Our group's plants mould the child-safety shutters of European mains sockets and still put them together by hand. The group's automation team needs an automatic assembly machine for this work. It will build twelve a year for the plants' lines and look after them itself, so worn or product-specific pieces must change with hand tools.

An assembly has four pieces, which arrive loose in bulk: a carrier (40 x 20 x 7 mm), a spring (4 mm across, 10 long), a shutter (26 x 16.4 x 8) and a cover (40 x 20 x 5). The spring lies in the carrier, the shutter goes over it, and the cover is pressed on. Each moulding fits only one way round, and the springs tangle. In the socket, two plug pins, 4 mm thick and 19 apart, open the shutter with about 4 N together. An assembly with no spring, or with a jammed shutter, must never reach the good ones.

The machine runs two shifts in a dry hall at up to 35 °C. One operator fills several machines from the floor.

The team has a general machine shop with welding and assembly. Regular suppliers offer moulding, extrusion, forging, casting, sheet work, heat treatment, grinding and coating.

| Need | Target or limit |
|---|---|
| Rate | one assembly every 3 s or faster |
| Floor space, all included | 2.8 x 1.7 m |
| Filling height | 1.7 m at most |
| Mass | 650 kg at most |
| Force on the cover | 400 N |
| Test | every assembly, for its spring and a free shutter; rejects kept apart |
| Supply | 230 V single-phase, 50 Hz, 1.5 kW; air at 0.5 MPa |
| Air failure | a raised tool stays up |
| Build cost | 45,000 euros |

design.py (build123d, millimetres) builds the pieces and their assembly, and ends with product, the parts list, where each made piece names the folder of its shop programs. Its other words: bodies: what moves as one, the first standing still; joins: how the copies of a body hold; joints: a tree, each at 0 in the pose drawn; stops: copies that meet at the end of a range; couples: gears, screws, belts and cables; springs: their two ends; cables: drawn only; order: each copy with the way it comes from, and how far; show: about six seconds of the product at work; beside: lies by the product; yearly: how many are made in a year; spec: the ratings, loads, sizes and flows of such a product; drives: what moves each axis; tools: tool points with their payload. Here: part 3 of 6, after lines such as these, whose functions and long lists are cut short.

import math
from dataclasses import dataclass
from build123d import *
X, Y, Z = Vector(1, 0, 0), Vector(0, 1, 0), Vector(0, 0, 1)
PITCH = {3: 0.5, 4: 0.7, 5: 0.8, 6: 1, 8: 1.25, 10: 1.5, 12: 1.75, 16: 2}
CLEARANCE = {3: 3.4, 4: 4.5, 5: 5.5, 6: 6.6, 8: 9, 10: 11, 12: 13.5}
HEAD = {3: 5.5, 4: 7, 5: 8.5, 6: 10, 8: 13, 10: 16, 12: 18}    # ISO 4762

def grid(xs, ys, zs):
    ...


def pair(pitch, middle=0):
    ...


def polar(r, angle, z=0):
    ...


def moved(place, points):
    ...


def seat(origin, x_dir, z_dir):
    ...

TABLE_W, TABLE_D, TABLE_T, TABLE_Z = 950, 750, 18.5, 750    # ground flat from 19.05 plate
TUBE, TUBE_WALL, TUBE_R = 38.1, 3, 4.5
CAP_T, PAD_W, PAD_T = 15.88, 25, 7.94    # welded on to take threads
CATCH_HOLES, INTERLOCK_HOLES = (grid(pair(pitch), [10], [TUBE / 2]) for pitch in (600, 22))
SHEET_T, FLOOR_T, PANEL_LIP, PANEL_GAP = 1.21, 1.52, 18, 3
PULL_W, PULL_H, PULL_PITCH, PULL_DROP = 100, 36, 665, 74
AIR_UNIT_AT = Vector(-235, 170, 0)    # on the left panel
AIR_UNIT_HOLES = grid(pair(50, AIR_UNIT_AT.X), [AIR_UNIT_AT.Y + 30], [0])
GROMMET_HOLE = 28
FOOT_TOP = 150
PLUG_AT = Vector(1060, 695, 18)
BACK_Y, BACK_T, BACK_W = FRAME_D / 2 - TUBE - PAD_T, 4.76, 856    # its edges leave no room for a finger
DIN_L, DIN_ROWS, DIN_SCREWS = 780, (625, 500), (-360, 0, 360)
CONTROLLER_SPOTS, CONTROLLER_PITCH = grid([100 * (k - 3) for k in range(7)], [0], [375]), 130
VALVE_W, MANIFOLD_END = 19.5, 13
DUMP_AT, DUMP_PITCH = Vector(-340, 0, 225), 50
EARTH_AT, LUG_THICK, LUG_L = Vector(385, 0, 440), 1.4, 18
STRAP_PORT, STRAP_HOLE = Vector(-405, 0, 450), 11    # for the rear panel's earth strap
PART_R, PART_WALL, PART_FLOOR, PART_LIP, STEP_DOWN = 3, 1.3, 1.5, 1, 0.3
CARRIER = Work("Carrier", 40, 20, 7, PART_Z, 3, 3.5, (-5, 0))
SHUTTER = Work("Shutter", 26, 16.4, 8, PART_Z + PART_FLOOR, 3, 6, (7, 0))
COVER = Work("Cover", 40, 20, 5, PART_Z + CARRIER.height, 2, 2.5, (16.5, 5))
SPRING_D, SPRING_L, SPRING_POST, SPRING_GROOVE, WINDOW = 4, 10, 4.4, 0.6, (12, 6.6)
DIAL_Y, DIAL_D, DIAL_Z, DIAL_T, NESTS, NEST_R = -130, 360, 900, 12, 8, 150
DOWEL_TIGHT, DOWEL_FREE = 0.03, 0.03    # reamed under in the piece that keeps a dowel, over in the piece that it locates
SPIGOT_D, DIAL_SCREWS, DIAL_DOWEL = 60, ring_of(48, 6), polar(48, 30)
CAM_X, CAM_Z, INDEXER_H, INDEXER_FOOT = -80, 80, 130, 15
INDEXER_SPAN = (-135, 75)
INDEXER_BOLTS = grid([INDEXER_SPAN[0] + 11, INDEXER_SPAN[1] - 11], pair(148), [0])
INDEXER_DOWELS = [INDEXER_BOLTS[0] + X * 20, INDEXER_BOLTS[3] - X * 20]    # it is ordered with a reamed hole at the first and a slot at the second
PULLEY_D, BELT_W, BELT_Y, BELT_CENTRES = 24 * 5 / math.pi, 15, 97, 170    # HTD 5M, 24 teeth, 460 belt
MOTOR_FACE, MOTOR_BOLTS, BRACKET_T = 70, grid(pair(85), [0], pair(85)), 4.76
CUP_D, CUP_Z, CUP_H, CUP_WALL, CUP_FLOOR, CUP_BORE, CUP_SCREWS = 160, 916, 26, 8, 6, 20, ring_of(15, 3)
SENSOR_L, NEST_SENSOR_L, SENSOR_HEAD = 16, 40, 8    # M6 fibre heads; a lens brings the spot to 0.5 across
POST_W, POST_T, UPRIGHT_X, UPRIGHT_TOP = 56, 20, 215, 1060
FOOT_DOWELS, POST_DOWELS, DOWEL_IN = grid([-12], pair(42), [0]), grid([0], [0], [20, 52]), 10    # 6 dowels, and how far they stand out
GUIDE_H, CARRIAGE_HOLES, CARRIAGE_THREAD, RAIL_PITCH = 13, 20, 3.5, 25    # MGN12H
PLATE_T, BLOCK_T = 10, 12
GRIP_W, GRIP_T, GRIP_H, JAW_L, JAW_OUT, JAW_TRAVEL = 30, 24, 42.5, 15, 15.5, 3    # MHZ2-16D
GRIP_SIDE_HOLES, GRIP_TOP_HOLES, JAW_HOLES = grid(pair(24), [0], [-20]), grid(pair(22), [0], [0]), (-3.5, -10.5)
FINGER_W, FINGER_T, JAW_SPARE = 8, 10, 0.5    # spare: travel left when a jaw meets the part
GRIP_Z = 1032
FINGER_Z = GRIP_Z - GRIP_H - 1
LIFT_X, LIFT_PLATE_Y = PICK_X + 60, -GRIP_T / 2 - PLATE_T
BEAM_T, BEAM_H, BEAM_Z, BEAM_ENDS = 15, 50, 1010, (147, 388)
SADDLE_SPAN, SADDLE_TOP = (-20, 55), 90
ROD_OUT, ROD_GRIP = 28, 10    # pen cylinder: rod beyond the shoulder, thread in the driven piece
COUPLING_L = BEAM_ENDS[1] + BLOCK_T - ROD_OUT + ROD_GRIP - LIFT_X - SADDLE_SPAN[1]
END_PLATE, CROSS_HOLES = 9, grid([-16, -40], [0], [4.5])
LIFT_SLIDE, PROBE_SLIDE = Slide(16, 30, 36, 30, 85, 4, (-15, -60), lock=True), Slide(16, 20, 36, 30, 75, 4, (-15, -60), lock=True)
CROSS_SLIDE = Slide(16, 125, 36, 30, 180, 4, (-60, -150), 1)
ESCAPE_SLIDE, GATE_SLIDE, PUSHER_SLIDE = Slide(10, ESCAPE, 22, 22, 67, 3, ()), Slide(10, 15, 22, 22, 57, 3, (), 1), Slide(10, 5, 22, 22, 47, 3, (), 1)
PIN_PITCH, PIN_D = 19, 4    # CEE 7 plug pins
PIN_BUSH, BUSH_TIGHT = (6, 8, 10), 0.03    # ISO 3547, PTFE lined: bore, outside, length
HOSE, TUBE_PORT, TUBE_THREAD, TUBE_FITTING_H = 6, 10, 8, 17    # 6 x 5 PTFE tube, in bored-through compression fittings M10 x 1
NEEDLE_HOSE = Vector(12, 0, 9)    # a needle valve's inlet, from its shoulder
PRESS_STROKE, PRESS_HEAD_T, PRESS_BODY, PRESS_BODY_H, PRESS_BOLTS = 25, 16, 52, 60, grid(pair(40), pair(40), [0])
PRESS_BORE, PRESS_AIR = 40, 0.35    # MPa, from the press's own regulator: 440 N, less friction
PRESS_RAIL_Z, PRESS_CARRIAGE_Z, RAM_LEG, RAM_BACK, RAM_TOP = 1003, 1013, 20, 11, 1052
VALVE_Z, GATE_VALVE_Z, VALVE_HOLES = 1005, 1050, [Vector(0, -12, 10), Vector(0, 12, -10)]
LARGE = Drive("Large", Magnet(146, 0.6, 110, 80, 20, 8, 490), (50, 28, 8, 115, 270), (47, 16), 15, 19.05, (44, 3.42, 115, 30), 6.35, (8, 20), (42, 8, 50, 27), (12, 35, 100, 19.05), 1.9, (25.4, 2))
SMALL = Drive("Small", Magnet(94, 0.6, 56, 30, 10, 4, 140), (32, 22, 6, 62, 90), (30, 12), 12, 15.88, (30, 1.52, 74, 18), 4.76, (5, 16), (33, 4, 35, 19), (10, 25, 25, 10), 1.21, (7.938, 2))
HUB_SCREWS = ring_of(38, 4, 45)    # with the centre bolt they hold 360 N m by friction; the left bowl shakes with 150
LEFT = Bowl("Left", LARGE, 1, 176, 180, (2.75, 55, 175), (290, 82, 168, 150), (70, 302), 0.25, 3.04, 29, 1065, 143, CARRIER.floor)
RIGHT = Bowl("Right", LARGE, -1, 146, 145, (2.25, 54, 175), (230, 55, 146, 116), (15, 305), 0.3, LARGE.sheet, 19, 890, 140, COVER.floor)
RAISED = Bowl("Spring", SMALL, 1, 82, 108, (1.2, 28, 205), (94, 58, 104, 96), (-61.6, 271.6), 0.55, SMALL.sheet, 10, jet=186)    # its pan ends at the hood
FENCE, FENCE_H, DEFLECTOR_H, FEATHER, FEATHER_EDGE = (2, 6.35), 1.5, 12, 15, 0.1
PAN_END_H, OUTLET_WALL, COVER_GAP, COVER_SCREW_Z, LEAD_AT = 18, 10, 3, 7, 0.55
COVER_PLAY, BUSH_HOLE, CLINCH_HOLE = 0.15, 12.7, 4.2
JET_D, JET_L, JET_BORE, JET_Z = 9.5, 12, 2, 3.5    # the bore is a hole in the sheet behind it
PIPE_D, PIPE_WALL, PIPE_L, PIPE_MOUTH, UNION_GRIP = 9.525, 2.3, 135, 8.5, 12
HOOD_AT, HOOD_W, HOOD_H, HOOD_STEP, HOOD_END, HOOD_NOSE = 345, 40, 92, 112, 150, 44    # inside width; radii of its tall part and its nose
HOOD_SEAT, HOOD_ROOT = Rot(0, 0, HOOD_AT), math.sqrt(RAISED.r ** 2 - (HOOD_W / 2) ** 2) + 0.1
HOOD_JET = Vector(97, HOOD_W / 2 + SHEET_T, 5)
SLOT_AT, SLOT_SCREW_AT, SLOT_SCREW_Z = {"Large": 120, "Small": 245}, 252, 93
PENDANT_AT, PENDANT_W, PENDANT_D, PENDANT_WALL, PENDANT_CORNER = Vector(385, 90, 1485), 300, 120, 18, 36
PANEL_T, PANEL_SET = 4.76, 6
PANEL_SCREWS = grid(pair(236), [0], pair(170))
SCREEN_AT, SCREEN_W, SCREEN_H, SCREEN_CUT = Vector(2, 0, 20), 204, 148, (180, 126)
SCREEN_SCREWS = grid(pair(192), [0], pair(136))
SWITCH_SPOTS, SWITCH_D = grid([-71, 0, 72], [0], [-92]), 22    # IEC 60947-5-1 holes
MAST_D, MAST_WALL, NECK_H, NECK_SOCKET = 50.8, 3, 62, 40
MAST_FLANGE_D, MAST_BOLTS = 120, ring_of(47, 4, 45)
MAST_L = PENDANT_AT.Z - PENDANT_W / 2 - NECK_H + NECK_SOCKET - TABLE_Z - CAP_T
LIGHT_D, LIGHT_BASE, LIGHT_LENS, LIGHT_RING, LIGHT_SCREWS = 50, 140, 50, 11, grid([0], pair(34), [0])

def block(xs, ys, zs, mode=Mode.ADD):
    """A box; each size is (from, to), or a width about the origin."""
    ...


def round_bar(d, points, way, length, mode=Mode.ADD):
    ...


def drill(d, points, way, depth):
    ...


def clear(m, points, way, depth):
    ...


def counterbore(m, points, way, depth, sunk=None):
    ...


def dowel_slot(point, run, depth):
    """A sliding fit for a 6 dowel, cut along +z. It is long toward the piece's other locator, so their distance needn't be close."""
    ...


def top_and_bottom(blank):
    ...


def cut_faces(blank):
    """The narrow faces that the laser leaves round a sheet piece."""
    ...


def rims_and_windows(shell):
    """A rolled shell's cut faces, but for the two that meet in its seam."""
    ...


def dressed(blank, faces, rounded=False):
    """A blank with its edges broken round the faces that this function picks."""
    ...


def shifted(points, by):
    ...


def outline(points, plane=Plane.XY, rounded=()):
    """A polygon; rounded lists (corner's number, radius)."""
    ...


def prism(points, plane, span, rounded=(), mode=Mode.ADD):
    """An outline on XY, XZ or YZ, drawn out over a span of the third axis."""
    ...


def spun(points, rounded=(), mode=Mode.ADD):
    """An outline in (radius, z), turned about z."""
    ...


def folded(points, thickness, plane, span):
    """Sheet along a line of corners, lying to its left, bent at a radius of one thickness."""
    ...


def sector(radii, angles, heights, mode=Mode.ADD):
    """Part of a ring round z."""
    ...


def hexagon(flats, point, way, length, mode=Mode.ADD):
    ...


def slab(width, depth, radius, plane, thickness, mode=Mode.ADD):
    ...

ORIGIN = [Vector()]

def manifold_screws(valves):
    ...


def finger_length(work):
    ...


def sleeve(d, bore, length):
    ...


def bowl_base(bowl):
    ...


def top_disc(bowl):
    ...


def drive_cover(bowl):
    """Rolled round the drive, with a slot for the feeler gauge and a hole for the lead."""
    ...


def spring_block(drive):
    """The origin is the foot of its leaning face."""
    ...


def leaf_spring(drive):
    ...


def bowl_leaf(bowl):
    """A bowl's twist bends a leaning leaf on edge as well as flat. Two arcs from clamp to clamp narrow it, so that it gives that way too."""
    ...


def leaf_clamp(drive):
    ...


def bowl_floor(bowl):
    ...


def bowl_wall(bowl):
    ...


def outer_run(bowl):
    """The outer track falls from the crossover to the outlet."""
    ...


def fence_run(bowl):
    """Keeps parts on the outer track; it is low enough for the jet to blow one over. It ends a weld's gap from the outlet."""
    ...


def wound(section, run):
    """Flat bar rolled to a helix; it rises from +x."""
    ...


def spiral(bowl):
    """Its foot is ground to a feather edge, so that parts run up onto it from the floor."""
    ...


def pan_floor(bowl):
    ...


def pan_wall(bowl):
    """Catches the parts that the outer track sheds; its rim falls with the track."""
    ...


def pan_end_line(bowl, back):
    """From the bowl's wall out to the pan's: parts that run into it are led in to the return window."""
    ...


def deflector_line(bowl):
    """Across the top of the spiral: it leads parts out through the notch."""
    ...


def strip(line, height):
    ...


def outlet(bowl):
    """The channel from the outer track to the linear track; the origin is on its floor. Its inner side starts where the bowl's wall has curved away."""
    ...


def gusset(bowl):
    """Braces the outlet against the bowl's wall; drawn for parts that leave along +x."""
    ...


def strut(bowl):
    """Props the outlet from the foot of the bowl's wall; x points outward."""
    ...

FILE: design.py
def make_air_jet():
    """A boss for a needle valve, tapped M5 at the end away from its weld."""
    with BuildPart() as part:
        add(sleeve(JET_D, 5 - PITCH[5], JET_L))
        drill(5, [Z * JET_L], -Z, JET_L / 2)
    return part.part


def make_spring_hood():
    """The untangler's nose. A blast throws the springs about in the hood until they part, and the air carries single ones back."""
    low, high = pair(HOOD_NOSE, HOOD_H / 2)
    with BuildPart() as part:
        folded([(HOOD_STEP, low), (HOOD_END, low), (HOOD_END, high), (HOOD_STEP, high)], SHEET_T, Plane.XZ, HOOD_W)
    return part.part


def make_hood_riser():
    """The hood's floor; turned over, its roof."""
    with BuildPart() as part:
        folded([(HOOD_ROOT, 0), (HOOD_STEP, 0), (HOOD_STEP, (HOOD_H - HOOD_NOSE) / 2 + SHEET_T)], SHEET_T, Plane.XZ, HOOD_W)
        Cylinder(RAISED.r + 0.15, 10, mode=Mode.SUBTRACT)
    return part.part


def make_hood_cheek():
    low, high = pair(HOOD_NOSE, HOOD_H / 2)
    with BuildPart() as part:
        prism([(HOOD_ROOT, 0), (HOOD_STEP, 0), (HOOD_STEP, low), (HOOD_END, low), (HOOD_END, high), (HOOD_STEP, high), (HOOD_STEP, HOOD_H), (HOOD_ROOT, HOOD_H)],
              Plane.XZ, SHEET_T, [(k, 2 * SHEET_T) for k in (1, 3, 4, 6)])
        drill(JET_BORE, [(HOOD_JET.X, -SHEET_T, HOOD_JET.Z)], Y, 2 * SHEET_T)
    return part.part


def make_left_bowl_base():
    return bowl_base(LEFT)


def make_left_bowl_disc():
    return top_disc(LEFT)


def make_left_bowl_cover():
    return dressed(drive_cover(LEFT), rims_and_windows)


def make_left_bowl_floor():
    return bowl_floor(LEFT)


def make_left_bowl_wall():
    return dressed(bowl_wall(LEFT), rims_and_windows)


def make_left_bowl_spiral():
    return spiral(LEFT)


def make_left_bowl_pan_floor():
    return dressed(pan_floor(LEFT), top_and_bottom)


def make_left_bowl_pan_wall():
    return dressed(pan_wall(LEFT), cut_faces, rounded=True)


def make_left_bowl_outer_track():
    return wound(LEFT.drive.shelf, outer_run(LEFT))


def make_left_bowl_pan_end():
    return strip(pan_end_line(LEFT, 0), PAN_END_H)


def make_left_bowl_deflector():
    return strip(deflector_line(LEFT), DEFLECTOR_H)


def make_left_bowl_fence():
    return wound(FENCE, fence_run(LEFT))


def make_left_bowl_gusset():
    return gusset(LEFT)


def make_left_bowl_strut():
    return strut(LEFT)


def make_left_bowl_outlet():
    return dressed(outlet(LEFT), cut_faces)


def make_right_bowl_base():
    return bowl_base(RIGHT)


def make_right_bowl_disc():
    return top_disc(RIGHT)


def make_right_bowl_cover():
    return dressed(drive_cover(RIGHT), rims_and_windows)


def make_right_bowl_floor():
    return bowl_floor(RIGHT)


def make_right_bowl_wall():
    return dressed(bowl_wall(RIGHT), rims_and_windows)


def make_right_bowl_spiral():
    return spiral(RIGHT)


def make_right_bowl_pan_floor():
    return dressed(pan_floor(RIGHT), top_and_bottom)


def make_right_bowl_pan_wall():
    return dressed(pan_wall(RIGHT), cut_faces, rounded=True)


def make_right_bowl_outer_track():
    return wound(RIGHT.drive.shelf, outer_run(RIGHT))


def make_right_bowl_pan_end():
    return strip(pan_end_line(RIGHT, 0), PAN_END_H)


def make_right_bowl_deflector():
    return strip(deflector_line(RIGHT), DEFLECTOR_H)


def make_right_bowl_fence():
    return wound(FENCE, fence_run(RIGHT))


def make_right_bowl_gusset():
    return gusset(RIGHT)


def make_right_bowl_strut():
    return strut(RIGHT)


def make_right_bowl_outlet():
    return dressed(outlet(RIGHT), cut_faces)


def make_spring_bowl_base():
    return bowl_base(RAISED)


def make_spring_bowl_disc():
    return top_disc(RAISED)


def make_spring_bowl_cover():
    with BuildPart() as part:
        add(drive_cover(RAISED))
        drill(CLINCH_HOLE, [polar(RAISED.r, SLOT_SCREW_AT, SLOT_SCREW_Z)], polar(1, SLOT_SCREW_AT), 2 * COVER_GAP)
    return part.part


def make_spring_bowl_floor():
    return bowl_floor(RAISED)


def make_spring_bowl_wall():
    return bowl_wall(RAISED)


def make_spring_bowl_spiral():
    return spiral(RAISED)


def make_spring_bowl_pan_floor():
    return pan_floor(RAISED)


def make_spring_bowl_pan_wall():
    return dressed(pan_wall(RAISED), cut_faces, rounded=True)


def make_large_spring_block():
    return spring_block(LARGE)


def make_large_leaf_spring():
    return bowl_leaf(RIGHT)


def make_left_bowl_leaf_spring():
    return bowl_leaf(LEFT)


def make_spring_bowl_leaf_spring():
    return bowl_leaf(RAISED)


def make_large_leaf_clamp():
    return leaf_clamp(LARGE)


def make_large_hub():
    with BuildPart() as part:
        add(sleeve(LARGE.centre[2], CLEARANCE[LARGE.centre[0]], LARGE.centre[3]))
        clear(8, HUB_SCREWS, Z, LARGE.centre[3])
    return part.part


def make_small_spring_block():
    return spring_block(SMALL)


def make_small_leaf_spring():
    return leaf_spring(SMALL)


def make_small_leaf_clamp():
    return leaf_clamp(SMALL)


def make_small_hub():
    return sleeve(SMALL.centre[2], CLEARANCE[SMALL.centre[0]], SMALL.centre[3])


# ================================================================ pendant

def make_mast():
    return sleeve(MAST_D, MAST_D - 2 * MAST_WALL, MAST_L)


def make_mast_flange():
    with BuildPart() as part:
        round_bar(MAST_FLANGE_D, ORIGIN, Z, CAP_T)
        drill(30, ORIGIN, Z, CAP_T)
        clear(8, MAST_BOLTS, Z, CAP_T)
    return part.part


PANEL_W, PANEL_CUT = PENDANT_W - 2 * PENDANT_WALL - 1, PENDANT_CORNER - PENDANT_WALL + 1


def pendant_plate():
    a, b = PANEL_W / 2, PANEL_W / 2 - PANEL_CUT
    prism([(-b, -a), (b, -a), (a, -b), (a, b), (b, a), (-b, a), (-a, b), (-a, -b)], Plane.XZ, (0, PANEL_T))


def make_pendant_panel():
    with BuildPart() as part:
        pendant_plate()
        drill(4, PANEL_SCREWS, Y, PANEL_T)
        with Locations(SCREEN_AT):
            block(SCREEN_CUT[0], 4 * PANEL_T, SCREEN_CUT[1], Mode.SUBTRACT)
        clear(3, shifted(SCREEN_SCREWS, SCREEN_AT), Y, PANEL_T)
        drill(SWITCH_D + 0.4, SWITCH_SPOTS, Y, PANEL_T)
    return part.part


BACK_COVER_SCREWS = grid(pair(170), [0], pair(236))


def make_pendant_back():
    with BuildPart() as part:
        pendant_plate()
        clear(4, BACK_COVER_SCREWS, Y, PANEL_T)
    return part.part


# ================================================================ bought: standard parts

def make_cap_screw(m, length):
    with BuildPart() as part:
        r = HEAD[m] / 2
        spun([(0, -length), (m / 2, -length), (m / 2, 0), (r, 0), (r, 0.9 * m), (0.9 * r, m), (0, m)])
        hexagon(0.8 * m, Z * m, -Z, 0.55 * m, Mode.SUBTRACT)
    return part.part


def make_button_screw(m, length):
    with BuildPart() as part:
        spun([(0, -length), (m / 2, -length), (m / 2, 0), (0.95 * m, 0), (0.9 * m, 0.2 * m), (0.4 * m, 0.55 * m), (0, 0.55 * m)])
        hexagon(0.6 * m, Z * 0.55 * m, -Z, 0.3 * m, Mode.SUBTRACT)
    return part.part


def make_pin(d, length):
    """A dowel stands on z = 0; a stud or set screw hangs from it."""
    with BuildPart() as part:
        round_bar(d, ORIGIN, Z * math.copysign(1, length), abs(length))
    return part.part


def make_nut(m, flats, height):
    with BuildPart() as part:
        hexagon(flats, (0, 0, 0), Z, height)
        drill(m, ORIGIN, Z, height)
    return part.part


def make_clinch_nut():
    with BuildPart() as part:
        spun([(1.5, -0.9), (CLINCH_HOLE / 2, -0.9), (CLINCH_HOLE / 2, 0), (3.15, 0), (3.15, 1.5), (1.5, 1.5)])
    return part.part


def make_lock_nut(m, flats, height, collar):
    with BuildPart() as part:
        hexagon(flats, (0, 0, 0), Z, height)
        round_bar(0.94 * flats, [Z * height], Z, collar)
        drill(m, ORIGIN, Z, height + collar)
    return part.part


def make_blow_fitting():
    """A swivel elbow with a needle valve and its lock nut."""
    axis = Z * NEEDLE_HOSE.Z
    with BuildPart() as part:
        spun([(0, -4.5), (2.5, -4.5), (2.5, 0), (4.5, 0), (4.5, 14), (2, 14), (2, 18), (3, 18), (3, 22), (0, 22)])
        hexagon(7, Z * 14, Z, 2)
        round_bar(8, [axis], X, NEEDLE_HOSE.X)
        drill(2.5, [axis + Z * 2], -Z, NEEDLE_HOSE.Z + 6.5)
        drill(2.4, [axis], X, NEEDLE_HOSE.X)
    return part.part


def make_tube_fitting():
    """The tube passes right through it, and a ferrule under the nut grips it."""
    with BuildPart() as part:
        round_bar(TUBE_PORT, ORIGIN, -Z, TUBE_THREAD - 1)
        round_bar(TUBE_PORT, ORIGIN, Z, 8)
        hexagon(12, (0, 0, 0), Z, 5)
        hexagon(12, Z * 7, Z, TUBE_FITTING_H - 7)
        drill(HOSE + 0.05, [Z * TUBE_FITTING_H], -Z, TUBE_FITTING_H + TUBE_THREAD)
    return part.part


def make_tube_union():
    """The origin is the pipe's end. Each nut swages a ferrule; pipe and tube butt on a shoulder with their own bore."""
    with BuildPart() as part:
        hexagon(16, (0, 0, 0), -Z, UNION_GRIP)
        round_bar(11, ORIGIN, Z, UNION_GRIP)
        hexagon(14, Z * 2, Z, 6)
        hexagon(12, Z * 10, Z, UNION_GRIP)
        drill(PIPE_D - 0.04, ORIGIN, -Z, UNION_GRIP)
        drill(5, ORIGIN, Z, 10)
        drill(HOSE + 0.05, [Z * 10], Z, UNION_GRIP)
    return part.part


def make_pin_bush():
    return sleeve(PIN_BUSH[1] + BUSH_TIGHT, PIN_BUSH[0], PIN_BUSH[2])


def make_silencer():
    with BuildPart() as part:
        spun([(0, -14), (8, -14), (8, 0), (13, 0), (13, 55), (0, 55)], [(4, 3)])
        hexagon(27, (0, 0, 0), Z, 8)
    return part.part


def make_e_clip():
    with BuildPart() as part:
        sector((2.5, 5.5), (25, 335), (0, 0.7))
    return part.part


def make_gland():
    with BuildPart() as part:
        spun([(5, -8), (8, -8), (8, 0), (9.5, 0), (9.5, 5.5), (10.6, 5.5), (10.6, 19), (7.6, 25), (5, 25)])
    return part.part


def make_grommet():
    r = GROMMET_HOLE / 2
    with BuildPart() as part:
        spun([(r - 2, -TABLE_T), (r + 0.4, -TABLE_T), (r + 0.4, 0), (r + 3, 0), (r + 2, 2), (r - 2, 2)])
    return part.part


def make_strap_grommet():
    r = STRAP_HOLE / 2
    with BuildPart() as part:
        spun([(r - 2, -BACK_T), (r + 0.3, -BACK_T), (r + 0.3, 0), (r + 2.5, 0), (r + 2, 1.5), (r - 2, 1.5)])
    return part.part


def make_lead_bush():
    """Its two halves close on the lead as they go into the hole."""
    r, bore = BUSH_HOLE / 2 + 0.02, 2.9
    with BuildPart() as part:
        spun([(bore, -2), (r - 0.5, -2), (r + 0.5, -0.4), (r, -0.4), (r, SHEET_T), (r + 2, SHEET_T), (r + 1.5, SHEET_T + 3), (r - 1, SHEET_T + 8), (bore, SHEET_T + 8)])
    return part.part


def make_earth_lug():
    """A ring terminal on its toothed washer; the barrel points along +z."""
    with BuildPart() as part:
        round_bar(9, ORIGIN, -Y, LUG_THICK)
        block(4, (-LUG_THICK, -0.5), (0, 10))
        round_bar(4.5, [(0, -2.8, 9)], Z, LUG_L - 9)
        clear(4, ORIGIN, -Y, LUG_THICK)
    return part.part


def make_mains_plug():    # CEE 7/7
    with BuildPart() as part:
        spun([(0, 0), (6, 0), (8, 22), (PLUG_AT.Z, 32), (PLUG_AT.Z, 55), (0, 55)])
        round_bar(4.8, grid(pair(PIN_PITCH), [0], [55]), Z, 19)
    return part.part


def make_levelling_foot():
    with BuildPart() as part:
        spun([(0, 0), (48, 0), (48, 8), (40, 15), (16, 24), (13, 36), (8, 36), (8, FOOT_TOP), (0, FOOT_TOP)])
    return part.part


def make_door_pull():
    with BuildPart() as part:
        slab(PULL_W + 12, PULL_H + 14, 5, Plane.XY, -2)
        block(PULL_W, PULL_H, (0, 7))
        for side in (-1, 1):
            edge = side * PULL_H / 2
            prism([(edge, SHEET_T + 0.05), (edge + side * 0.7, SHEET_T + 0.05), (edge, 7)], Plane.YZ, 40)
        block(PULL_W - 3, PULL_H - 3, (0, 7), Mode.SUBTRACT)
        slab(PULL_W - 6, PULL_H - 10, 3, Plane((0, -2, 0)), -2, Mode.SUBTRACT)
    return part.part


def make_door_pull_cup():
    with BuildPart() as part:
        block(PULL_W - 3, PULL_H - 3, (0, 17))
        slab(PULL_W - 6, PULL_H - 6, 3, Plane.XY, 15.5, Mode.SUBTRACT)
    return part.part


def make_catch():
    """Stands on a rail at its screw, and reaches over the panel's lip to its face."""
    face = SHEET_T - TUBE / 2 - CATCH_HOLES[0].Y
    with BuildPart() as part:
        prism([(8, 0), (8, 3), (-6, 3), (-6, 18), (face, 18), (face, 6), (-9, 6), (-9, 0)], Plane.YZ, 44)
        clear(3, ORIGIN, Z, 3)
    return part.part


def make_interlock():
    """Stands on a rail between its screws, and senses the panel's face from 3 away."""
    face = SHEET_T + 3 - TUBE / 2 - INTERLOCK_HOLES[0].Y
    with BuildPart() as part:
        prism([(8, 0), (8, 3), (-5, 3), (-5, 24), (face, 24), (face, 6), (-9, 6), (-9, 0)], Plane.YZ, 32)
        clear(3, [X * p.X for p in INTERLOCK_HOLES], Z, 3)
    return part.part


# ================================================================ the customer's parts

PIN_HOLES, LIP_IN = grid(pair(PIN_PITCH), [0], [0]), 0.7


def inset(work, by, z, height, mode=Mode.ADD):
    slab(work.length - 2 * by, work.width - 2 * by, PART_R - by, Plane.XY.offset(z), height, mode)


def make_shutter_carrier():
    groove = SPRING_D / 2 + 0.2
    with BuildPart() as part:
        inset(CARRIER, 0, 0, CARRIER.height - PART_LIP)
        fillet(part.edges().group_by(Axis.Z)[0], 1)
        inset(CARRIER, LIP_IN, CARRIER.height, -PART_LIP)
        chamfer(part.edges().group_by(Axis.Z)[-1], 0.3)    # leads the cover on
        inset(CARRIER, PART_WALL, PART_FLOOR, CARRIER.height, Mode.SUBTRACT)
        block((0, WINDOW[0] / 2 - 0.3), WINDOW[1] - 0.6, (PART_FLOOR, PART_FLOOR + SPRING_D))    # post and cradle
        drill(2 * groove, [(SPRING_POST, 0, PART_FLOOR - SPRING_GROOVE + groove)], -X, SPRING_POST + WINDOW[0] / 2)
        block((0, SPRING_POST), 2 * groove, (PART_FLOOR - SPRING_GROOVE + groove, CARRIER.height), Mode.SUBTRACT)
        drill(PIN_D + 1, PIN_HOLES, Z, CARRIER.height)
    return part.part


def make_shutter():
    """The plug's pins bear on two 45 degree ramps, and push it 4.5 along."""
    with BuildPart() as part:
        inset(SHUTTER, 0, 0, SHUTTER.height)
        chamfer(part.edges().group_by(Axis.Z)[0], 0.4)
        block(*WINDOW, (0, SHUTTER.height), Mode.SUBTRACT)
        for x in pair(PIN_PITCH, PIN_PITCH / 2 - SHUTTER.length / 2):
            prism([(x, SHUTTER.height - 4.5), (x + 4.5, SHUTTER.height), (x, SHUTTER.height)], Plane.XZ, PIN_D + 1, mode=Mode.SUBTRACT)
    return part.part


def make_shutter_cover():
    roof, wall, end = COVER.height - PART_WALL, PART_WALL - COVER.length / 2, -SHUTTER.length / 2
    with BuildPart() as part:
        inset(COVER, 0, 0, COVER.height)
        chamfer(part.edges().group_by(Axis.Z)[0], 0.4)
        inset(COVER, LIP_IN + 0.05, 0, PART_LIP, Mode.SUBTRACT)
        inset(COVER, PART_WALL, 0, roof, Mode.SUBTRACT)
        for span in ((-7, -3), (3, 7)):    # wedges
            prism([(wall, roof), (end + 1, roof), (end + 1, roof - 0.2), (end - 1, roof - 2.2), (wall, roof - 2.2)], Plane.XZ, span)
            block(pair(3.4, -COVER.key[0]), pair(2.4, sum(span) / 2), (COVER.height - 2, COVER.height), Mode.SUBTRACT)    # cored out
        drill(PIN_D + 1, PIN_HOLES, Z, COVER.height)
    return part.part


# ================================================================ bought: motion

def guide_rail(length):
    holes = [RAIL_PITCH * (k + 0.5) - length / 2 for k in range(length // RAIL_PITCH)]
    with BuildPart() as part:
        block(length, 12, (0, 8))
        for side in (-1, 1):
            block(length, (side * 5, side * 6), (4.5, 6.5), Mode.SUBTRACT)
        drill(3.5, grid(holes, [0], [0]), Z, 8)
        drill(6, grid(holes, [0], [8]), -Z, 4.5)
    return part.part


CARRIAGE_TAPS = grid(pair(CARRIAGE_HOLES), pair(CARRIAGE_HOLES), [GUIDE_H])


def make_carriage():
    with BuildPart() as part:
        block(32.4, 27, (3, GUIDE_H))
        block(45.4, 26, (3, GUIDE_H - 1))
        prism([(y * s, z) for s in (1, -1) for y, z in [(6.04, 0), (6.04, 4.54), (5.04, 4.54), (5.04, 6.46), (6.04, 6.46), (6.04, 8.04)][::s]], Plane.YZ, 50, mode=Mode.SUBTRACT)
        drill(3, CARRIAGE_TAPS, -Z, CARRIAGE_THREAD)
    return part.part


def throttle(point, way, d=8):
    """A one-touch elbow with its needle valve."""
    round_bar(d, [point], way, 11)
    round_bar(0.6 * d, [point], way, 16)


def pen_ports(bore, stroke):
    return [Vector(bore / 2, 0, z) for z in (-7, -stroke - 44)]


def pen_barrel(bore, stroke, lock=False):
    """The rod leaves along +z; the origin is the nose's shoulder. lock: a sprung pin holds the rod in when the air goes."""
    r, length = bore / 2 + 1.2, stroke + 50
    with BuildPart() as part:
        spun([(0, -length), (r + 0.3, -length), (r + 0.3, 12 - length), (r - 0.4, 12 - length), (r - 0.4, -14), (r + 0.3, -14), (r + 0.3, 0), (5, 0), (5, 8), (0, 8)])
        for port in pen_ports(bore, stroke):
            throttle(port, X)
        if lock:
            round_bar(9, [Z * (6 - length)], -X, r + 8)
        for z in (-22, -stroke - 26):    # reed switches on their bands
            round_bar(2 * r + 0.6, [Z * (z - 3)], Z, 6)
            block(6, (r - 1, r + 6), pair(16, z))
        drill(bore, [Z * -20], -Z, stroke + 8)
        drill(5.08, [Z * -20], Z, 28)
    return part.part


def pen_rod(bore, stroke):
    with BuildPart() as part:
        round_bar(bore - 0.08, [Z * (-20 - stroke)], -Z, 8)
        round_bar(5, [Z * ROD_OUT], -Z, ROD_OUT + 20 + stroke)
        hexagon(8, Z * (ROD_OUT - ROD_GRIP), -Z, 2.7)
    return part.part


def make_coupling():
    with BuildPart() as part:
        spun([(0, -8), (2.5, -8), (2.5, 0), (5, 0), (5, 8), (7.5, 9), (7.5, 24), (5, 25), (5, COUPLING_L), (2.5, COUPLING_L), (2.5, COUPLING_L - 12), (0, COUPLING_L - 12)])
    return part.part


ABSORBER_L = BEAM_ENDS[1] + BLOCK_T - LIFT_X - SADDLE_SPAN[1]    # from its cap, pushed home, to its lock nut


def make_absorber():
    with BuildPart() as part:
        spun([(0, 0), (3.2, 0), (3.2, 8), (4, 8), (4, ABSORBER_L + 9), (0, ABSORBER_L + 9)])
        hexagon(11, Z * ABSORBER_L, Z, 3)
    return part.part


def slide_ports(slide):
    return grid([-7, 7 - slide.length] if slide.bore > 10 else [-6, -28 - slide.stroke], [slide.ports * slide.width / 2], [slide.height - 9])


def slide_guide(play, low):
    return [(y * s, z) for s in (1, -1) for y, z in [(3 + play, low), (3 + play, 2.5 - play), (4.5 + play, 2.5 - play), (4.5 + play, 5 + play)][::s]]


def slide_body(slide):
    axis = Vector(-10, 0, slide.height - slide.bore / 2 - 3)
    with BuildPart() as part:
        block((-slide.length, 0), slide.width, (0, slide.height))
        prism([(y, z + slide.height) for y, z in slide_guide(0, 0)], Plane.YZ, (-slide.length, 0))
        for port in slide_ports(slide):
            throttle(port, Y * slide.ports)
        if slide.lock:
            round_bar(12, [(-22, slide.ports * slide.width / 2, 9)], Y * slide.ports, 9)
        block((-slide.length, 0), (-slide.ports * slide.width / 2, -slide.ports * (slide.width / 2 - 3)), pair(4, slide.height - 8), Mode.SUBTRACT)    # switch groove
        drill(slide.bore, [axis], -X, slide.stroke + 8)
        drill(0.4 * slide.bore + 0.08, [axis], X, 10)
        if slide.base_taps:
            drill(slide.screw, slide.underside, Z, 7)
        else:
            clear(slide.screw, shifted(CROSS_HOLES, Y * slide.width / 2), -Y, slide.width)
    return part.part


def slide_table(slide):
    axis = Vector(1, 0, slide.height - slide.bore / 2 - 3)
    with BuildPart() as part:
        block((2 - slide.length, END_PLATE), slide.width - 0.4, (slide.height + 0.5, slide.top))
        block((1, END_PLATE), slide.width - 0.4, (2, slide.top))
        prism([(y, z + slide.height) for y, z in slide_guide(0.04, 0)], Plane.YZ, (-slide.length, 1), mode=Mode.SUBTRACT)
        round_bar(0.4 * slide.bore, [axis], -X, slide.stroke + 11)
        round_bar(slide.bore - 0.08, [axis - X * (slide.stroke + 11)], -X, 8)
        drill(slide.screw, slide.front_taps + slide.rear_taps, -Z, 2 * slide.screw)
        drill(slide.screw, slide.end_taps, -X, END_PLATE - 1)
    return part.part


GRIP_PORTS = grid([GRIP_W / 2], [0], [-8, -28])

def make_gripper_body():
    """Hangs from the origin; its jaws run along x."""
    with BuildPart() as part:
        slab(GRIP_W, GRIP_T, 2, Plane.XY, 7.5 - GRIP_H)
        block(40, 14, (-GRIP_H, 7.5 - GRIP_H))
        for port in GRIP_PORTS:
            round_bar(7, [port], X, 10)
        block(36, 8.08, (-GRIP_H, 3 - GRIP_H), Mode.SUBTRACT)
        block(36, 10.08, (2.46 - GRIP_H, 6.54 - GRIP_H), Mode.SUBTRACT)
        block(2 * (JAW_OUT - 5 - JAW_TRAVEL), 14, (-GRIP_H, 7.5 - GRIP_H))    # stops the jaws
        drill(4, GRIP_TOP_HOLES, -Z, 8)
        clear(3, shifted(GRIP_SIDE_HOLES, Y * GRIP_T / 2), -Y, GRIP_T)
    return part.part


JAW_TAPS = grid([JAW_OUT], [0], [z - 1 - GRIP_H for z in JAW_HOLES])


def make_gripper_jaw():
    inner, runner = JAW_OUT - 5, (2.5 - GRIP_H, 6.5 - GRIP_H)
    with BuildPart() as part:
        block((inner, JAW_OUT), FINGER_W, (-GRIP_H - JAW_L, runner[0]))
        block((inner, 18), 10, runner)
        drill(3, JAW_TAPS, -X, 5)
    return part.part


PRESS_PORTS = grid([0], [-PRESS_BODY / 2], [9, PRESS_BODY_H - 9])
PRESS_ROD = UPRIGHT_TOP + PRESS_HEAD_T - RAM_TOP


def make_press_barrel():
    with BuildPart() as part:
        slab(PRESS_BODY, PRESS_BODY, 4, Plane.XY, PRESS_BODY_H)
        for port in PRESS_PORTS:
            throttle(port, -Y, 11)
        round_bar(15, [(-PRESS_BODY / 2, 0, PRESS_BODY_H - 9)], -X, 12)    # end lock
        drill(PRESS_BORE, [Z * 12], Z, PRESS_STROKE + 12)
        drill(12.08, ORIGIN, Z, 12)
        clear(5, PRESS_BOLTS, Z, PRESS_BODY_H)
    return part.part


def make_press_rod():
    piston, r = 12 + PRESS_STROKE, PRESS_BORE / 2 - 0.04
    with BuildPart() as part:
        spun([(0, -PRESS_ROD - 10), (4, -PRESS_ROD - 10), (4, -PRESS_ROD), (6, -PRESS_ROD), (6, piston), (r, piston), (r, piston + 12), (0, piston + 12)])
    return part.part


def make_solenoid_valve():
    with BuildPart() as part:
        block((0, 22), 35, (-32, 40))
        block((0, 22), 24, (-66, -32))
        block((0, 22), 26, (40, 56))
        clear(3, VALVE_HOLES, X, 22)
    return part.part


def make_press_valve():
    """Its regulator's knob stands on top."""
    with BuildPart() as part:
        add(make_solenoid_valve())
        round_bar(14, [(11, 0, 56)], Z, 22)
    return part.part


def make_sensor(length=SENSOR_L):
    """A right-angle fibre head; it looks along -z from the origin."""
    with BuildPart() as part:
        round_bar(6, ORIGIN, -Z, length)
        hexagon(9, (0, 0, 0), Z, SENSOR_HEAD)
    return part.part


FLANGE_Z, BOSS_Z = DIAL_Z - TABLE_Z, CUP_Z - TABLE_Z
CAM_SPAN, CAM_D, TURRET_D = 50, 74, 90
CLUTCH_Z, TRIP_SWITCH = INDEXER_H + 7, Vector(-49, -62, INDEXER_H + 2.5)
TIMING_R, TIMING_SPAN = 16, (-82, -76)    # the timing disc on the camshaft's free end
LOBE_R, LOBE_ANGLE, LOBE_GAP = 19, 50, 1    # its lobe works the dwell switch, which senses to 2, only while the dial is locked


def make_indexer_housing():
    cam, span = Vector(CAM_X, 0, CAM_Z), INDEXER_SPAN
    with BuildPart() as part:
        slab(span[1] - span[0], 170, 8, Plane((sum(span) / 2, 0, 0)), INDEXER_FOOT)
        slab(span[1] - span[0], 124, 10, Plane((sum(span) / 2, 0, 0)), INDEXER_H)
        for way in (Y, -Y):
            round_bar(66, [cam], way, 70)    # bearing covers
        hexagon(20, (20, -62, 50), -Y, 6)    # oil sight glass
        hexagon(16, (20, 35, INDEXER_H), Z, 6)    # filler
        block((CAM_X - 7, CAM_X + 7), (-84, -70), (CAM_Z + LOBE_R + LOBE_GAP, CAM_Z + 32))    # dwell switch
        block(pair(14, TRIP_SWITCH.X), (TRIP_SWITCH.Y, TRIP_SWITCH.Y + 20), pair(5, TRIP_SWITCH.Z))    # senses the clutch's plate
        block((span[0] + 10, span[1] - 10), 2 * CAM_SPAN + 0.08, (INDEXER_FOOT, INDEXER_H - 12), Mode.SUBTRACT)
        drill(70.08, [Z * INDEXER_H], -Z, 12)
        round_bar(44, ORIGIN, Z, BOSS_Z)    # fixed hollow centre
        drill(18, ORIGIN, Z, BOSS_Z)
        drill(20.08, [cam - Y * 70], Y, 140)
        drill(4, shifted(CUP_SCREWS, Z * BOSS_Z), -Z, 10)
        clear(10, INDEXER_BOLTS, Z, INDEXER_FOOT)
        drill(6 + DOWEL_FREE, INDEXER_DOWELS[:1], Z, INDEXER_FOOT)
        dowel_slot(INDEXER_DOWELS[1], INDEXER_DOWELS[1] - INDEXER_DOWELS[0], INDEXER_FOOT)
    return part.part


def make_indexer_turret():
    roof = INDEXER_H - 12.04
    with BuildPart() as part:
        spun([(22.04, INDEXER_FOOT + 0.04), (35, INDEXER_FOOT + 0.04), (35, CAM_Z - 20), (TURRET_D / 2, CAM_Z - 20), (TURRET_D / 2, roof), (35, roof), (35, CLUTCH_Z), (22.04, CLUTCH_Z)])
    return part.part


def make_indexer_clutch():
    """Sprung balls carry the dial, and seat in one position only. They ride out at 12 N m, 80 N at a nest, and push the plate toward its switch."""
    spigot = SPIGOT_D / 2 - 0.015
    with BuildPart() as part:
        spun([(22.04, CLUTCH_Z), (64, CLUTCH_Z), (64, CLUTCH_Z + 2), (60, CLUTCH_Z + 2), (60, FLANGE_Z), (spigot, FLANGE_Z), (spigot, FLANGE_Z + 7), (spigot - 1, FLANGE_Z + 8), (22.04, FLANGE_Z + 8)])
        drill(6, shifted(DIAL_SCREWS, Z * FLANGE_Z), -Z, FLANGE_Z - CLUTCH_Z)
        dowel_slot(DIAL_DOWEL + Z * CLUTCH_Z, DIAL_DOWEL, FLANGE_Z - CLUTCH_Z)    # it is ordered with this slot
    return part.part


def make_indexer_cam():
    """Along z; keyed for the pulley. In mid dwell the lobe points along -y, at the switch."""
    end, back = TIMING_SPAN
    with BuildPart() as part:
        spun([(0, end), (TIMING_R, end), (TIMING_R, back), (10, back), (10, -CAM_SPAN), (CAM_D / 2, -CAM_SPAN), (CAM_D / 2, CAM_SPAN), (10, CAM_SPAN), (10, 78), (7.5, 78), (7.5, BELT_Y + 14), (0, BELT_Y + 14)])
        flank = Plane.XZ.rotated((0, 0, -90 - LOBE_ANGLE / 2))
        revolve(outline([(0, end), (LOBE_R, end), (LOBE_R, back), (0, back)], flank), Axis.Z, LOBE_ANGLE)
        Torus(-CAM_X, TURRET_D / 2 + 0.2, mode=Mode.SUBTRACT)    # its waist wraps the turret
        block(5, (5, 9.5), (BELT_Y - 10, BELT_Y + 14))
    return part.part


def make_motor():
    """The shaft leaves along +z from the gearhead's face."""
    with BuildPart() as part:
        slab(104, 104, 8, Plane.XY, -84)
        spun([(0, -84), (50, -84), (50, -170), (52, -170), (52, -226), (0, -226)], [(4, 6)])
        round_bar(60, [Z * -226], -Z, 16)    # brake
        round_bar(40, ORIGIN, Z, 4)
        block((45, 75), 50, (-160, -100))    # terminal box
        drill(15.08, [Z * 4], -Z, 40)
        drill(30, [Z * -20], -Z, 16)
        drill(8, [Vector(p.X, p.Z) for p in MOTOR_BOLTS], -Z, 18)
    return part.part


def make_motor_shaft():
    wheel = BELT_Y - MOTOR_FACE
    with BuildPart() as part:
        spun([(0, -35.96), (14.9, -35.96), (14.9, -20.04), (7.5, -20.04), (7.5, wheel + 14), (0, wheel + 14)])
        block(5, (5, 9.5), (wheel - 10, wheel + 14))
    return part.part


PULLEY_R = PULLEY_D / 2 - 0.57


def make_pulley():
    half, flange = BELT_W / 2 + 0.5, PULLEY_R + 3.5
    with BuildPart() as part:
        spun([(7.5, -half - 1.5), (flange, -half - 1.5), (flange, -half), (PULLEY_R, -half), (PULLEY_R, half), (flange, half), (flange, half + 1.5), (14, half + 1.5), (14, half + 10), (7.5, half + 10)])
        block(5.02, (5, 9.8), 50, Mode.SUBTRACT)
        drill(4, [Vector(14, 0, 12)], -X, 8)
    return part.part


def make_belt():
    with BuildPart() as part:
        with BuildSketch(Plane.XZ):
            SlotCenterToCenter(BELT_CENTRES, 2 * PULLEY_R + 3.6, rotation=90)
            SlotCenterToCenter(BELT_CENTRES, 2 * PULLEY_R, rotation=90, mode=Mode.SUBTRACT)
        extrude(amount=BELT_W / 2, both=True)
    return part.part


def magnet_foot(magnet):
    return 2 * magnet.screw


def magnet_coil(magnet):
    """Stands on four levelling bushes, which set the gap."""
    foot, pole, coil = magnet_foot(magnet), magnet.height - magnet.armature - magnet.gap, magnet.coil
    with BuildPart() as part:
        for bolt in magnet.bolts:
            hexagon(2 * magnet.screw, bolt, Z, foot / 2)
        block(magnet.length, magnet.width, (foot / 2, foot))
        block(coil - 6, magnet.width / 2, (foot, pole))
        slab(coil, 0.8 * magnet.width, magnet.screw, Plane.XY.offset(pole - 3), -0.55 * pole)
        clear(magnet.screw, magnet.bolts, Z, foot)
    return part.part


def magnet_armature(magnet):
    with BuildPart() as part:
        block(magnet.length, magnet.width / 2, (-magnet.screw, 0))
        block(magnet.coil, magnet.width / 2, (-magnet.armature, 0))
        clear(magnet.screw, magnet.armature_bolts, -Z, magnet.screw)
    return part.part


def rubber_foot(drive):
    d, high, m, *_ = drive.foot
    with BuildPart() as part:
        spun([(0, -20), (m / 2, -20), (m / 2, 0), (d / 2, 0), (d / 2, high), (m / 2, high), (m / 2, high + 1.5 * m), (0, high + 1.5 * m)], [(3, 3), (4, 3)])
    return part.part


# ================================================================ bought: controls and air

def make_din_rail():    # EN 60715, 35 x 7.5
    with BuildPart() as part:
        prism([(y, z * s) for s in (1, -1) for y, z in [(0, 13.5), (-6.5, 13.5), (-6.5, 17.5), (-7.5, 17.5), (-7.5, 12.5), (-1, 12.5)][::s]], Plane.YZ, DIN_L)
        clear(4, grid(DIN_SCREWS, [0], [0]), -Y, 1)
    return part.part


def din_device(width, height, depth):
    """Clips on the rail, with terminal shoulders above and below; the origin is its left edge."""
    with BuildPart() as part:
        block((0, width), (-0.7 * depth, -4), height)
        block((0, width), (-depth, -4), 0.6 * height)
        block((0, width), (-7.5, -6.5), 35, Mode.SUBTRACT)
        block((0, width), (-6.5, 0), 33.6, Mode.SUBTRACT)
    return part.part


TERMINALS = (-380, 760, 48, 46)


def make_controller():
    with BuildPart() as part:
        block(62, (-2, 0), CONTROLLER_PITCH + 14)
        block(62, (-100, 0), CONTROLLER_PITCH - 16)
        round_bar(22, [(0, -100, 15)], -Y, 14)
        block(14, (-104, -100), (-35, -15))
        clear(4, grid([0], [0], pair(CONTROLLER_PITCH)), -Y, 2)
    return part.part


def valve_spots(valves):
    return [X * VALVE_W * (k - (valves - 1) / 2) for k in range(valves)]


def manifold_ports(valves):
    """On its face: one that is always under pressure, and the common exhaust."""
    return [manifold_screws(valves)[0] + (0, -34, z) for z in (18, -18)]


def make_manifold(valves):
    screws = manifold_screws(valves)
    with BuildPart() as part:
        block(2 * screws[1].X + 16, (-22, 0), 58)
        for spot in valve_spots(valves):
            block(pair(VALVE_W - 1.5, spot.X), (-49, -22), (-30, 68))
            round_bar(10, grid([spot.X], [-49], [-9, 7]), -Y, 12)
        round_bar(10, manifold_ports(valves), Y, 12)
        counterbore(4, shifted(screws, Y * -22), Y, 22, 1.5)
    return part.part


def make_dump_valve():
    with BuildPart() as part:
        block(46, (-3, 0), DUMP_PITCH + 16)
        block(64, (-44, 0), DUMP_PITCH - 14)
        round_bar(30, [(0, -44, 0)], -Y, 42)
        clear(4, grid([0], [0], pair(DUMP_PITCH)), -Y, 3)
    return part.part


AIR_STANDOFF, AIR_CUPS = -58, pair(56)    # in the left panel's frame
AIR_INLET, AIR_BRANCH = Vector(-78, -34, AIR_STANDOFF), Vector(0, -8, AIR_STANDOFF + 32)


def make_air_body():
    with BuildPart() as part:
        block(74, (10, 40), (-12, 0))
        block(30, (10, 20), (AIR_STANDOFF, 0))
        for x in AIR_CUPS:
            slab(50, 50, 6, Plane((x, -22, AIR_STANDOFF), X, Y), 44)
        round_bar(22, [(AIR_INLET.X, 0, AIR_STANDOFF)], X, 66 - AIR_INLET.X)
        round_bar(24, [AIR_INLET], Y, 48)    # elbow for the supply hose
        round_bar(14, [AIR_BRANCH], -Z, 32)    # ahead of the lubricator
        drill(5, shifted(AIR_UNIT_HOLES, -AIR_UNIT_AT), -Z, 12)
    return part.part


def make_air_knob():
    with BuildPart() as part:
        spun([(0, 0), (23, 0), (23, 24), (19, 30), (19, 44), (21, 44), (20, 84), (0, 84)], [(6, 4)])
    return part.part


def make_air_cup():
    with BuildPart() as part:
        spun([(0, 0), (21, 0), (20, -88), (6, -92), (6, -112), (0, -112)], [(2, 10)])
    return part.part


def corner_outline(proud=0):
    edge, cut = PENDANT_W / 2, PENDANT_W / 2 - PENDANT_CORNER
    return [(cut, edge + proud), (edge + proud, edge + proud), (edge + proud, cut), (edge - PENDANT_WALL, cut), (cut, edge - PENDANT_WALL)]


CORNER_DEPTH, LUG_T = 34, 3.6
CORNER_SEATS = [Rot(0, 90 * k, 0) * Rot(0, 90 * back, 0) * Rot(0, 0, 180 * back) for back in (0, 1) for k in range(4)]
LUG_Y = PENDANT_D / 2 - PANEL_SET - PANEL_T


def make_pendant_case():
    half, inner, cut = PENDANT_D / 2, PENDANT_W / 2 - PENDANT_WALL, PENDANT_W / 2 - PENDANT_CORNER
    with BuildPart() as part:
        slab(PENDANT_W, PENDANT_W, 16, Plane.XZ.offset(-half), PENDANT_D)
        fillet(part.edges().group_by(Axis.Y)[0] + part.edges().group_by(Axis.Y)[-1], 7)
        prism([(-cut, -inner), (cut, -inner), (inner, -cut), (inner, cut), (cut, inner), (-cut, inner), (-inner, cut), (-inner, -cut)], Plane.XZ, PENDANT_D, mode=Mode.SUBTRACT)
        with Locations(*CORNER_SEATS):
            block((cut, cut + 50), (-half, CORNER_DEPTH - half), (cut, cut + 50), Mode.SUBTRACT)
        for p in PANEL_SCREWS:
            block((p.X - math.copysign(7, p.X), math.copysign(inner, p.X)), (-LUG_Y, LUG_T - LUG_Y), pair(16, p.Z))
        for p in BACK_COVER_SCREWS:
            block(pair(16, p.X), (LUG_Y - 8, LUG_Y), (p.Z - math.copysign(7, p.Z), math.copysign(inner, p.Z)))
        clear(4, shifted(PANEL_SCREWS, Y * -LUG_Y), Y, LUG_T)
        drill(4, shifted(BACK_COVER_SCREWS, Y * LUG_Y), -Y, 8)
        drill(30, [Z * -inner], -Z, PENDANT_WALL)
        drill(10, [Z * inner], Z, PENDANT_WALL)
        drill(4, shifted(LIGHT_SCREWS, Z * PENDANT_W / 2), -Z, 10)
    return part.part


def make_pendant_corner():
    with BuildPart() as part:
        prism(corner_outline(1.5), Plane.XZ, (-PENDANT_D / 2 - 1.5, CORNER_DEPTH - PENDANT_D / 2), [(1, 17)])
        fillet(part.edges().group_by(Axis.Y)[0], 3)
    return part.part


def make_pendant_handle():
    with BuildPart() as part:
        for z in pair(162):
            prism([(0, z - 13), (50, z - 13), (50, z + 13), (0, z + 13)], Plane.XZ, 22, [(1, 5), (2, 5)])
        round_bar(17, [(40, 0, -75)], Z, 150)
    return part.part


NECK_SET_Z = 16 - NECK_H


def make_pendant_neck():
    with BuildPart() as part:
        spun([(15, 0), (58, 0), (58, -20), (46, -28), (46, -44), (42, -46), (40, -NECK_H), (MAST_D / 2 + 0.1, -NECK_H), (MAST_D / 2 + 0.1, NECK_SOCKET - NECK_H), (15, NECK_SOCKET - NECK_H)])
        for angle in (50, 130):
            drill(8, [polar(20, angle, NECK_SET_Z + 6)], polar(1, angle), 30)
    return part.part


def make_screen():
    with BuildPart() as part:
        slab(SCREEN_W, SCREEN_H, 4, Plane.XZ, 7)
        block(SCREEN_CUT[0] - 2, (0, 34), SCREEN_CUT[1] - 2)
        block(154, (-7, -6), (-40, 50), Mode.SUBTRACT)
        drill(3, SCREEN_SCREWS, -Y, 6)
    return part.part


def make_screen_glass():
    with BuildPart() as part:
        block(154, (-7, -6), (-40, 50))
    return part.part


def make_selector():
    with BuildPart() as part:
        spun([(0, -45), (SWITCH_D / 2, -45), (SWITCH_D / 2, 0), (15, 0), (14, 10), (0, 10)])
        block(30, (0, 30), (0, 1.5))    # legend plate
        block(6, 26, (10, 24))
    return part.part


def make_main_switch():
    with BuildPart() as part:
        round_bar(SWITCH_D, ORIGIN, -Z, 45)
        slab(64, 64, 5, Plane.XY, 10)
        round_bar(52, [Z * 10], Z, 8)
        block(12, 52, (18, 34))
    return part.part


def make_stop_button():
    with BuildPart() as part:
        spun([(0, -45), (SWITCH_D / 2, -45), (SWITCH_D / 2, 0), (15, 0), (15, 10), (11, 12), (11, 20), (21, 20), (21, 33), (0, 33)], [(8, 8)])
    return part.part


def make_light_base():
    r = LIGHT_D / 2
    with BuildPart() as part:
        spun([(0, 0), (23, 0), (23, 6), (11, 6), (11, 92), (r, 102), (r, LIGHT_BASE), (0, LIGHT_BASE)])
        round_bar(38, [(0, -11, 48)], Y, 22)    # folding knuckle
        drill(10, ORIGIN, Z, LIGHT_BASE - 10)
        clear(4, LIGHT_SCREWS, Z, 6)
    return part.part


# ================================================================ putting it together

PLACES, BODIES = {}, {"frame": []}
JOINS, JOINTS, DRIVES, STOPS, COUPLES, SPRINGS, TOOLS = [], [], [], [], [], [], []
EARTHS = {}    # the place of each earth lug
AIR, MAINS_HZ = 0.5, 50    # MPa


def along(point, way):
    return Plane(Vector(point), z_dir=way).location


class Bench:
    """A sub-assembly in a frame of its own: its copies, and the order in which they go on."""

    def __init__(self, name, frame=Location(), body="frame"):
        self.name, self.frame, self.body, self.steps = name, frame, body, []
        self.exit = []    # further moves, for what goes in through an opening

    def point(self, point):
        return [round(v, 3) for v in moved(self.frame, [Vector(point)])[0]]

    def way(self, way):
        return [round(v, 6) for v in moved(self.frame, [way])[0] - self.frame.position]

    def copy(self, piece, place, body=None):
        PLACES.setdefault(piece, []).append(self.frame * place)
        name = f"{piece}-{len(PLACES[piece])}"
        BODIES.setdefault(body or self.body, []).append(name)
        return name

    def step(self, names, way, travel=120):
        moves = {"path": [self.way(v) for v in (way * travel, *self.exit)]} if self.exit else {"from": self.way(way), "travel": travel}
        self.steps.append({"put": names, **moves})
        return names

    def put(self, piece, place, way=Z, body=None, travel=120):
        return self.step([self.copy(piece, place, body)], way, travel)[0]

    def each(self, piece, places, way=Z, body=None, travel=120):
        return self.step([self.copy(piece, place, body) for place in places], way, travel)

    def screws(self, size, points, way, grip=0, body=None, kind="Cap screw"):
        """Screws whose heads stand grip out from these points."""
        return self.each(f"{kind} {size}", [along(p + way * grip, way) for p in points], way, body, float(size.split("x")[1]) + 2)

    def dowels(self, size, points, way, keeper, sunk=DOWEL_IN):
        """Dowels that go so far past these points, and are tight in the keeper."""
        names = self.each(f"Dowel {size}", [along(p - way * sunk, way) for p in points], way, travel=float(size.split("x")[1]) + 2)
        JOINS.extend([name, keeper, "press"] for name in names)

    def earth(self, name, point, out, barrel, body=None, screw="M4x8"):
        """A ring terminal, under a screw of its own."""
        place = seat(point, barrel.cross(out), barrel)
        EARTHS[name] = self.frame * place
        self.put("Earth lug", place, out, body, 10)
        if screw:
            self.screws(screw, [point], out, LUG_THICK, body, "Button screw")

    def aside(self, name, place=Location(), body=None):
        return Bench(f"{self.name} {name}".strip(), self.frame * place, body or self.body)

    def fit(self, other, way=Z, travel=300):
        self.steps.append({"group": other.name, "steps": other.steps})
        self.step(["@" + other.name], way, travel)

    def joint(self, name, kind, on, at, axis, span=None, **more):
        JOINTS.append({"name": name, "type": kind, "on": on, "moves": name, "at": self.point(at), "axis": self.way(axis), **({"range": list(span)} if span else {}), **more})

    def cylinder(self, name, on, at, axis, stroke, parts, bore, speed, rod=0, force=None):
        """A slide that a cylinder drives from end to end; rod is given where it works by pulling."""
        force = force or math.floor(AIR * math.pi * (bore ** 2 - rod ** 2) / 4)
        self.joint(name, "slide", on, at, axis, (0, stroke))
        DRIVES.append({"joint": name, "by": parts, "rated": force, "peak": round(1.2 * force), "speed": speed})
        STOPS.extend({"joint": name, "at": end, "between": parts} for end in (0, stroke))


SLIDE_NAMES = {LIFT_SLIDE: "Lift slide", PROBE_SLIDE: "Probe slide", CROSS_SLIDE: "Cross slide", ESCAPE_SLIDE: "Escapement slide", GATE_SLIDE: "Gate slide", PUSHER_SLIDE: "Pusher slide"}


def add_slide(bench, name, slide, place, way, out=False, speed=200):
    """A slide table; out: it stands extended, and works by drawing in."""
    kind, axis = SLIDE_NAMES[slide], Plane(place).x_dir
    parts = bench.step([bench.copy(f"{kind} body", place), bench.copy(f"{kind} table", place * Pos(slide.stroke * out, 0, 0), name)], way)
    bench.cylinder(name, bench.body, moved(place, [Vector(-slide.length / 2, 0, slide.height)])[0], -axis if out else axis, slide.stroke, parts, slide.bore, speed, 0.4 * slide.bore * out)


def add_guide(bench, kind, holes, place, offset, body, screw="M3x10"):
    way = Plane(place).z_dir
    bench.step([bench.copy(f"{kind} rail", place), bench.copy(f"{kind} carriage", place * Pos(offset, 0, 0), body)], way)
    bench.screws(screw, moved(place, grid(holes, [0], [3.5])), way)


def gripper(owner, name, place, work):
    bench = owner.aside("gripper", place)
    jaws = [(f"{name} {side} jaw", Rot(0, 0, angle)) for side, angle in (("outer", 0), ("inner", 180))]
    body, *runners = bench.step([bench.copy("Gripper body", Location()), *(bench.copy("Gripper jaw", turn, jaw) for jaw, turn in jaws)], Z)
    for (jaw, turn), runner in zip(jaws, runners):
        out = Plane(turn).x_dir
        tool = bench.put(f"{work.name} finger", turn * Pos(JAW_OUT, 0, FINGER_Z - GRIP_Z), out, jaw)
        bench.screws("M3x14", moved(turn, JAW_TAPS), out, FINGER_T, jaw)
        bench.cylinder(jaw, bench.body, Z * (4.5 - GRIP_H), -out, JAW_TRAVEL, [body, runner], 16, 60, force=34)
    TOOLS.append({"on": tool, "at": bench.point(Z * (FINGER_Z - GRIP_Z - finger_length(work))), "payload_kg": 0.05})
    return bench
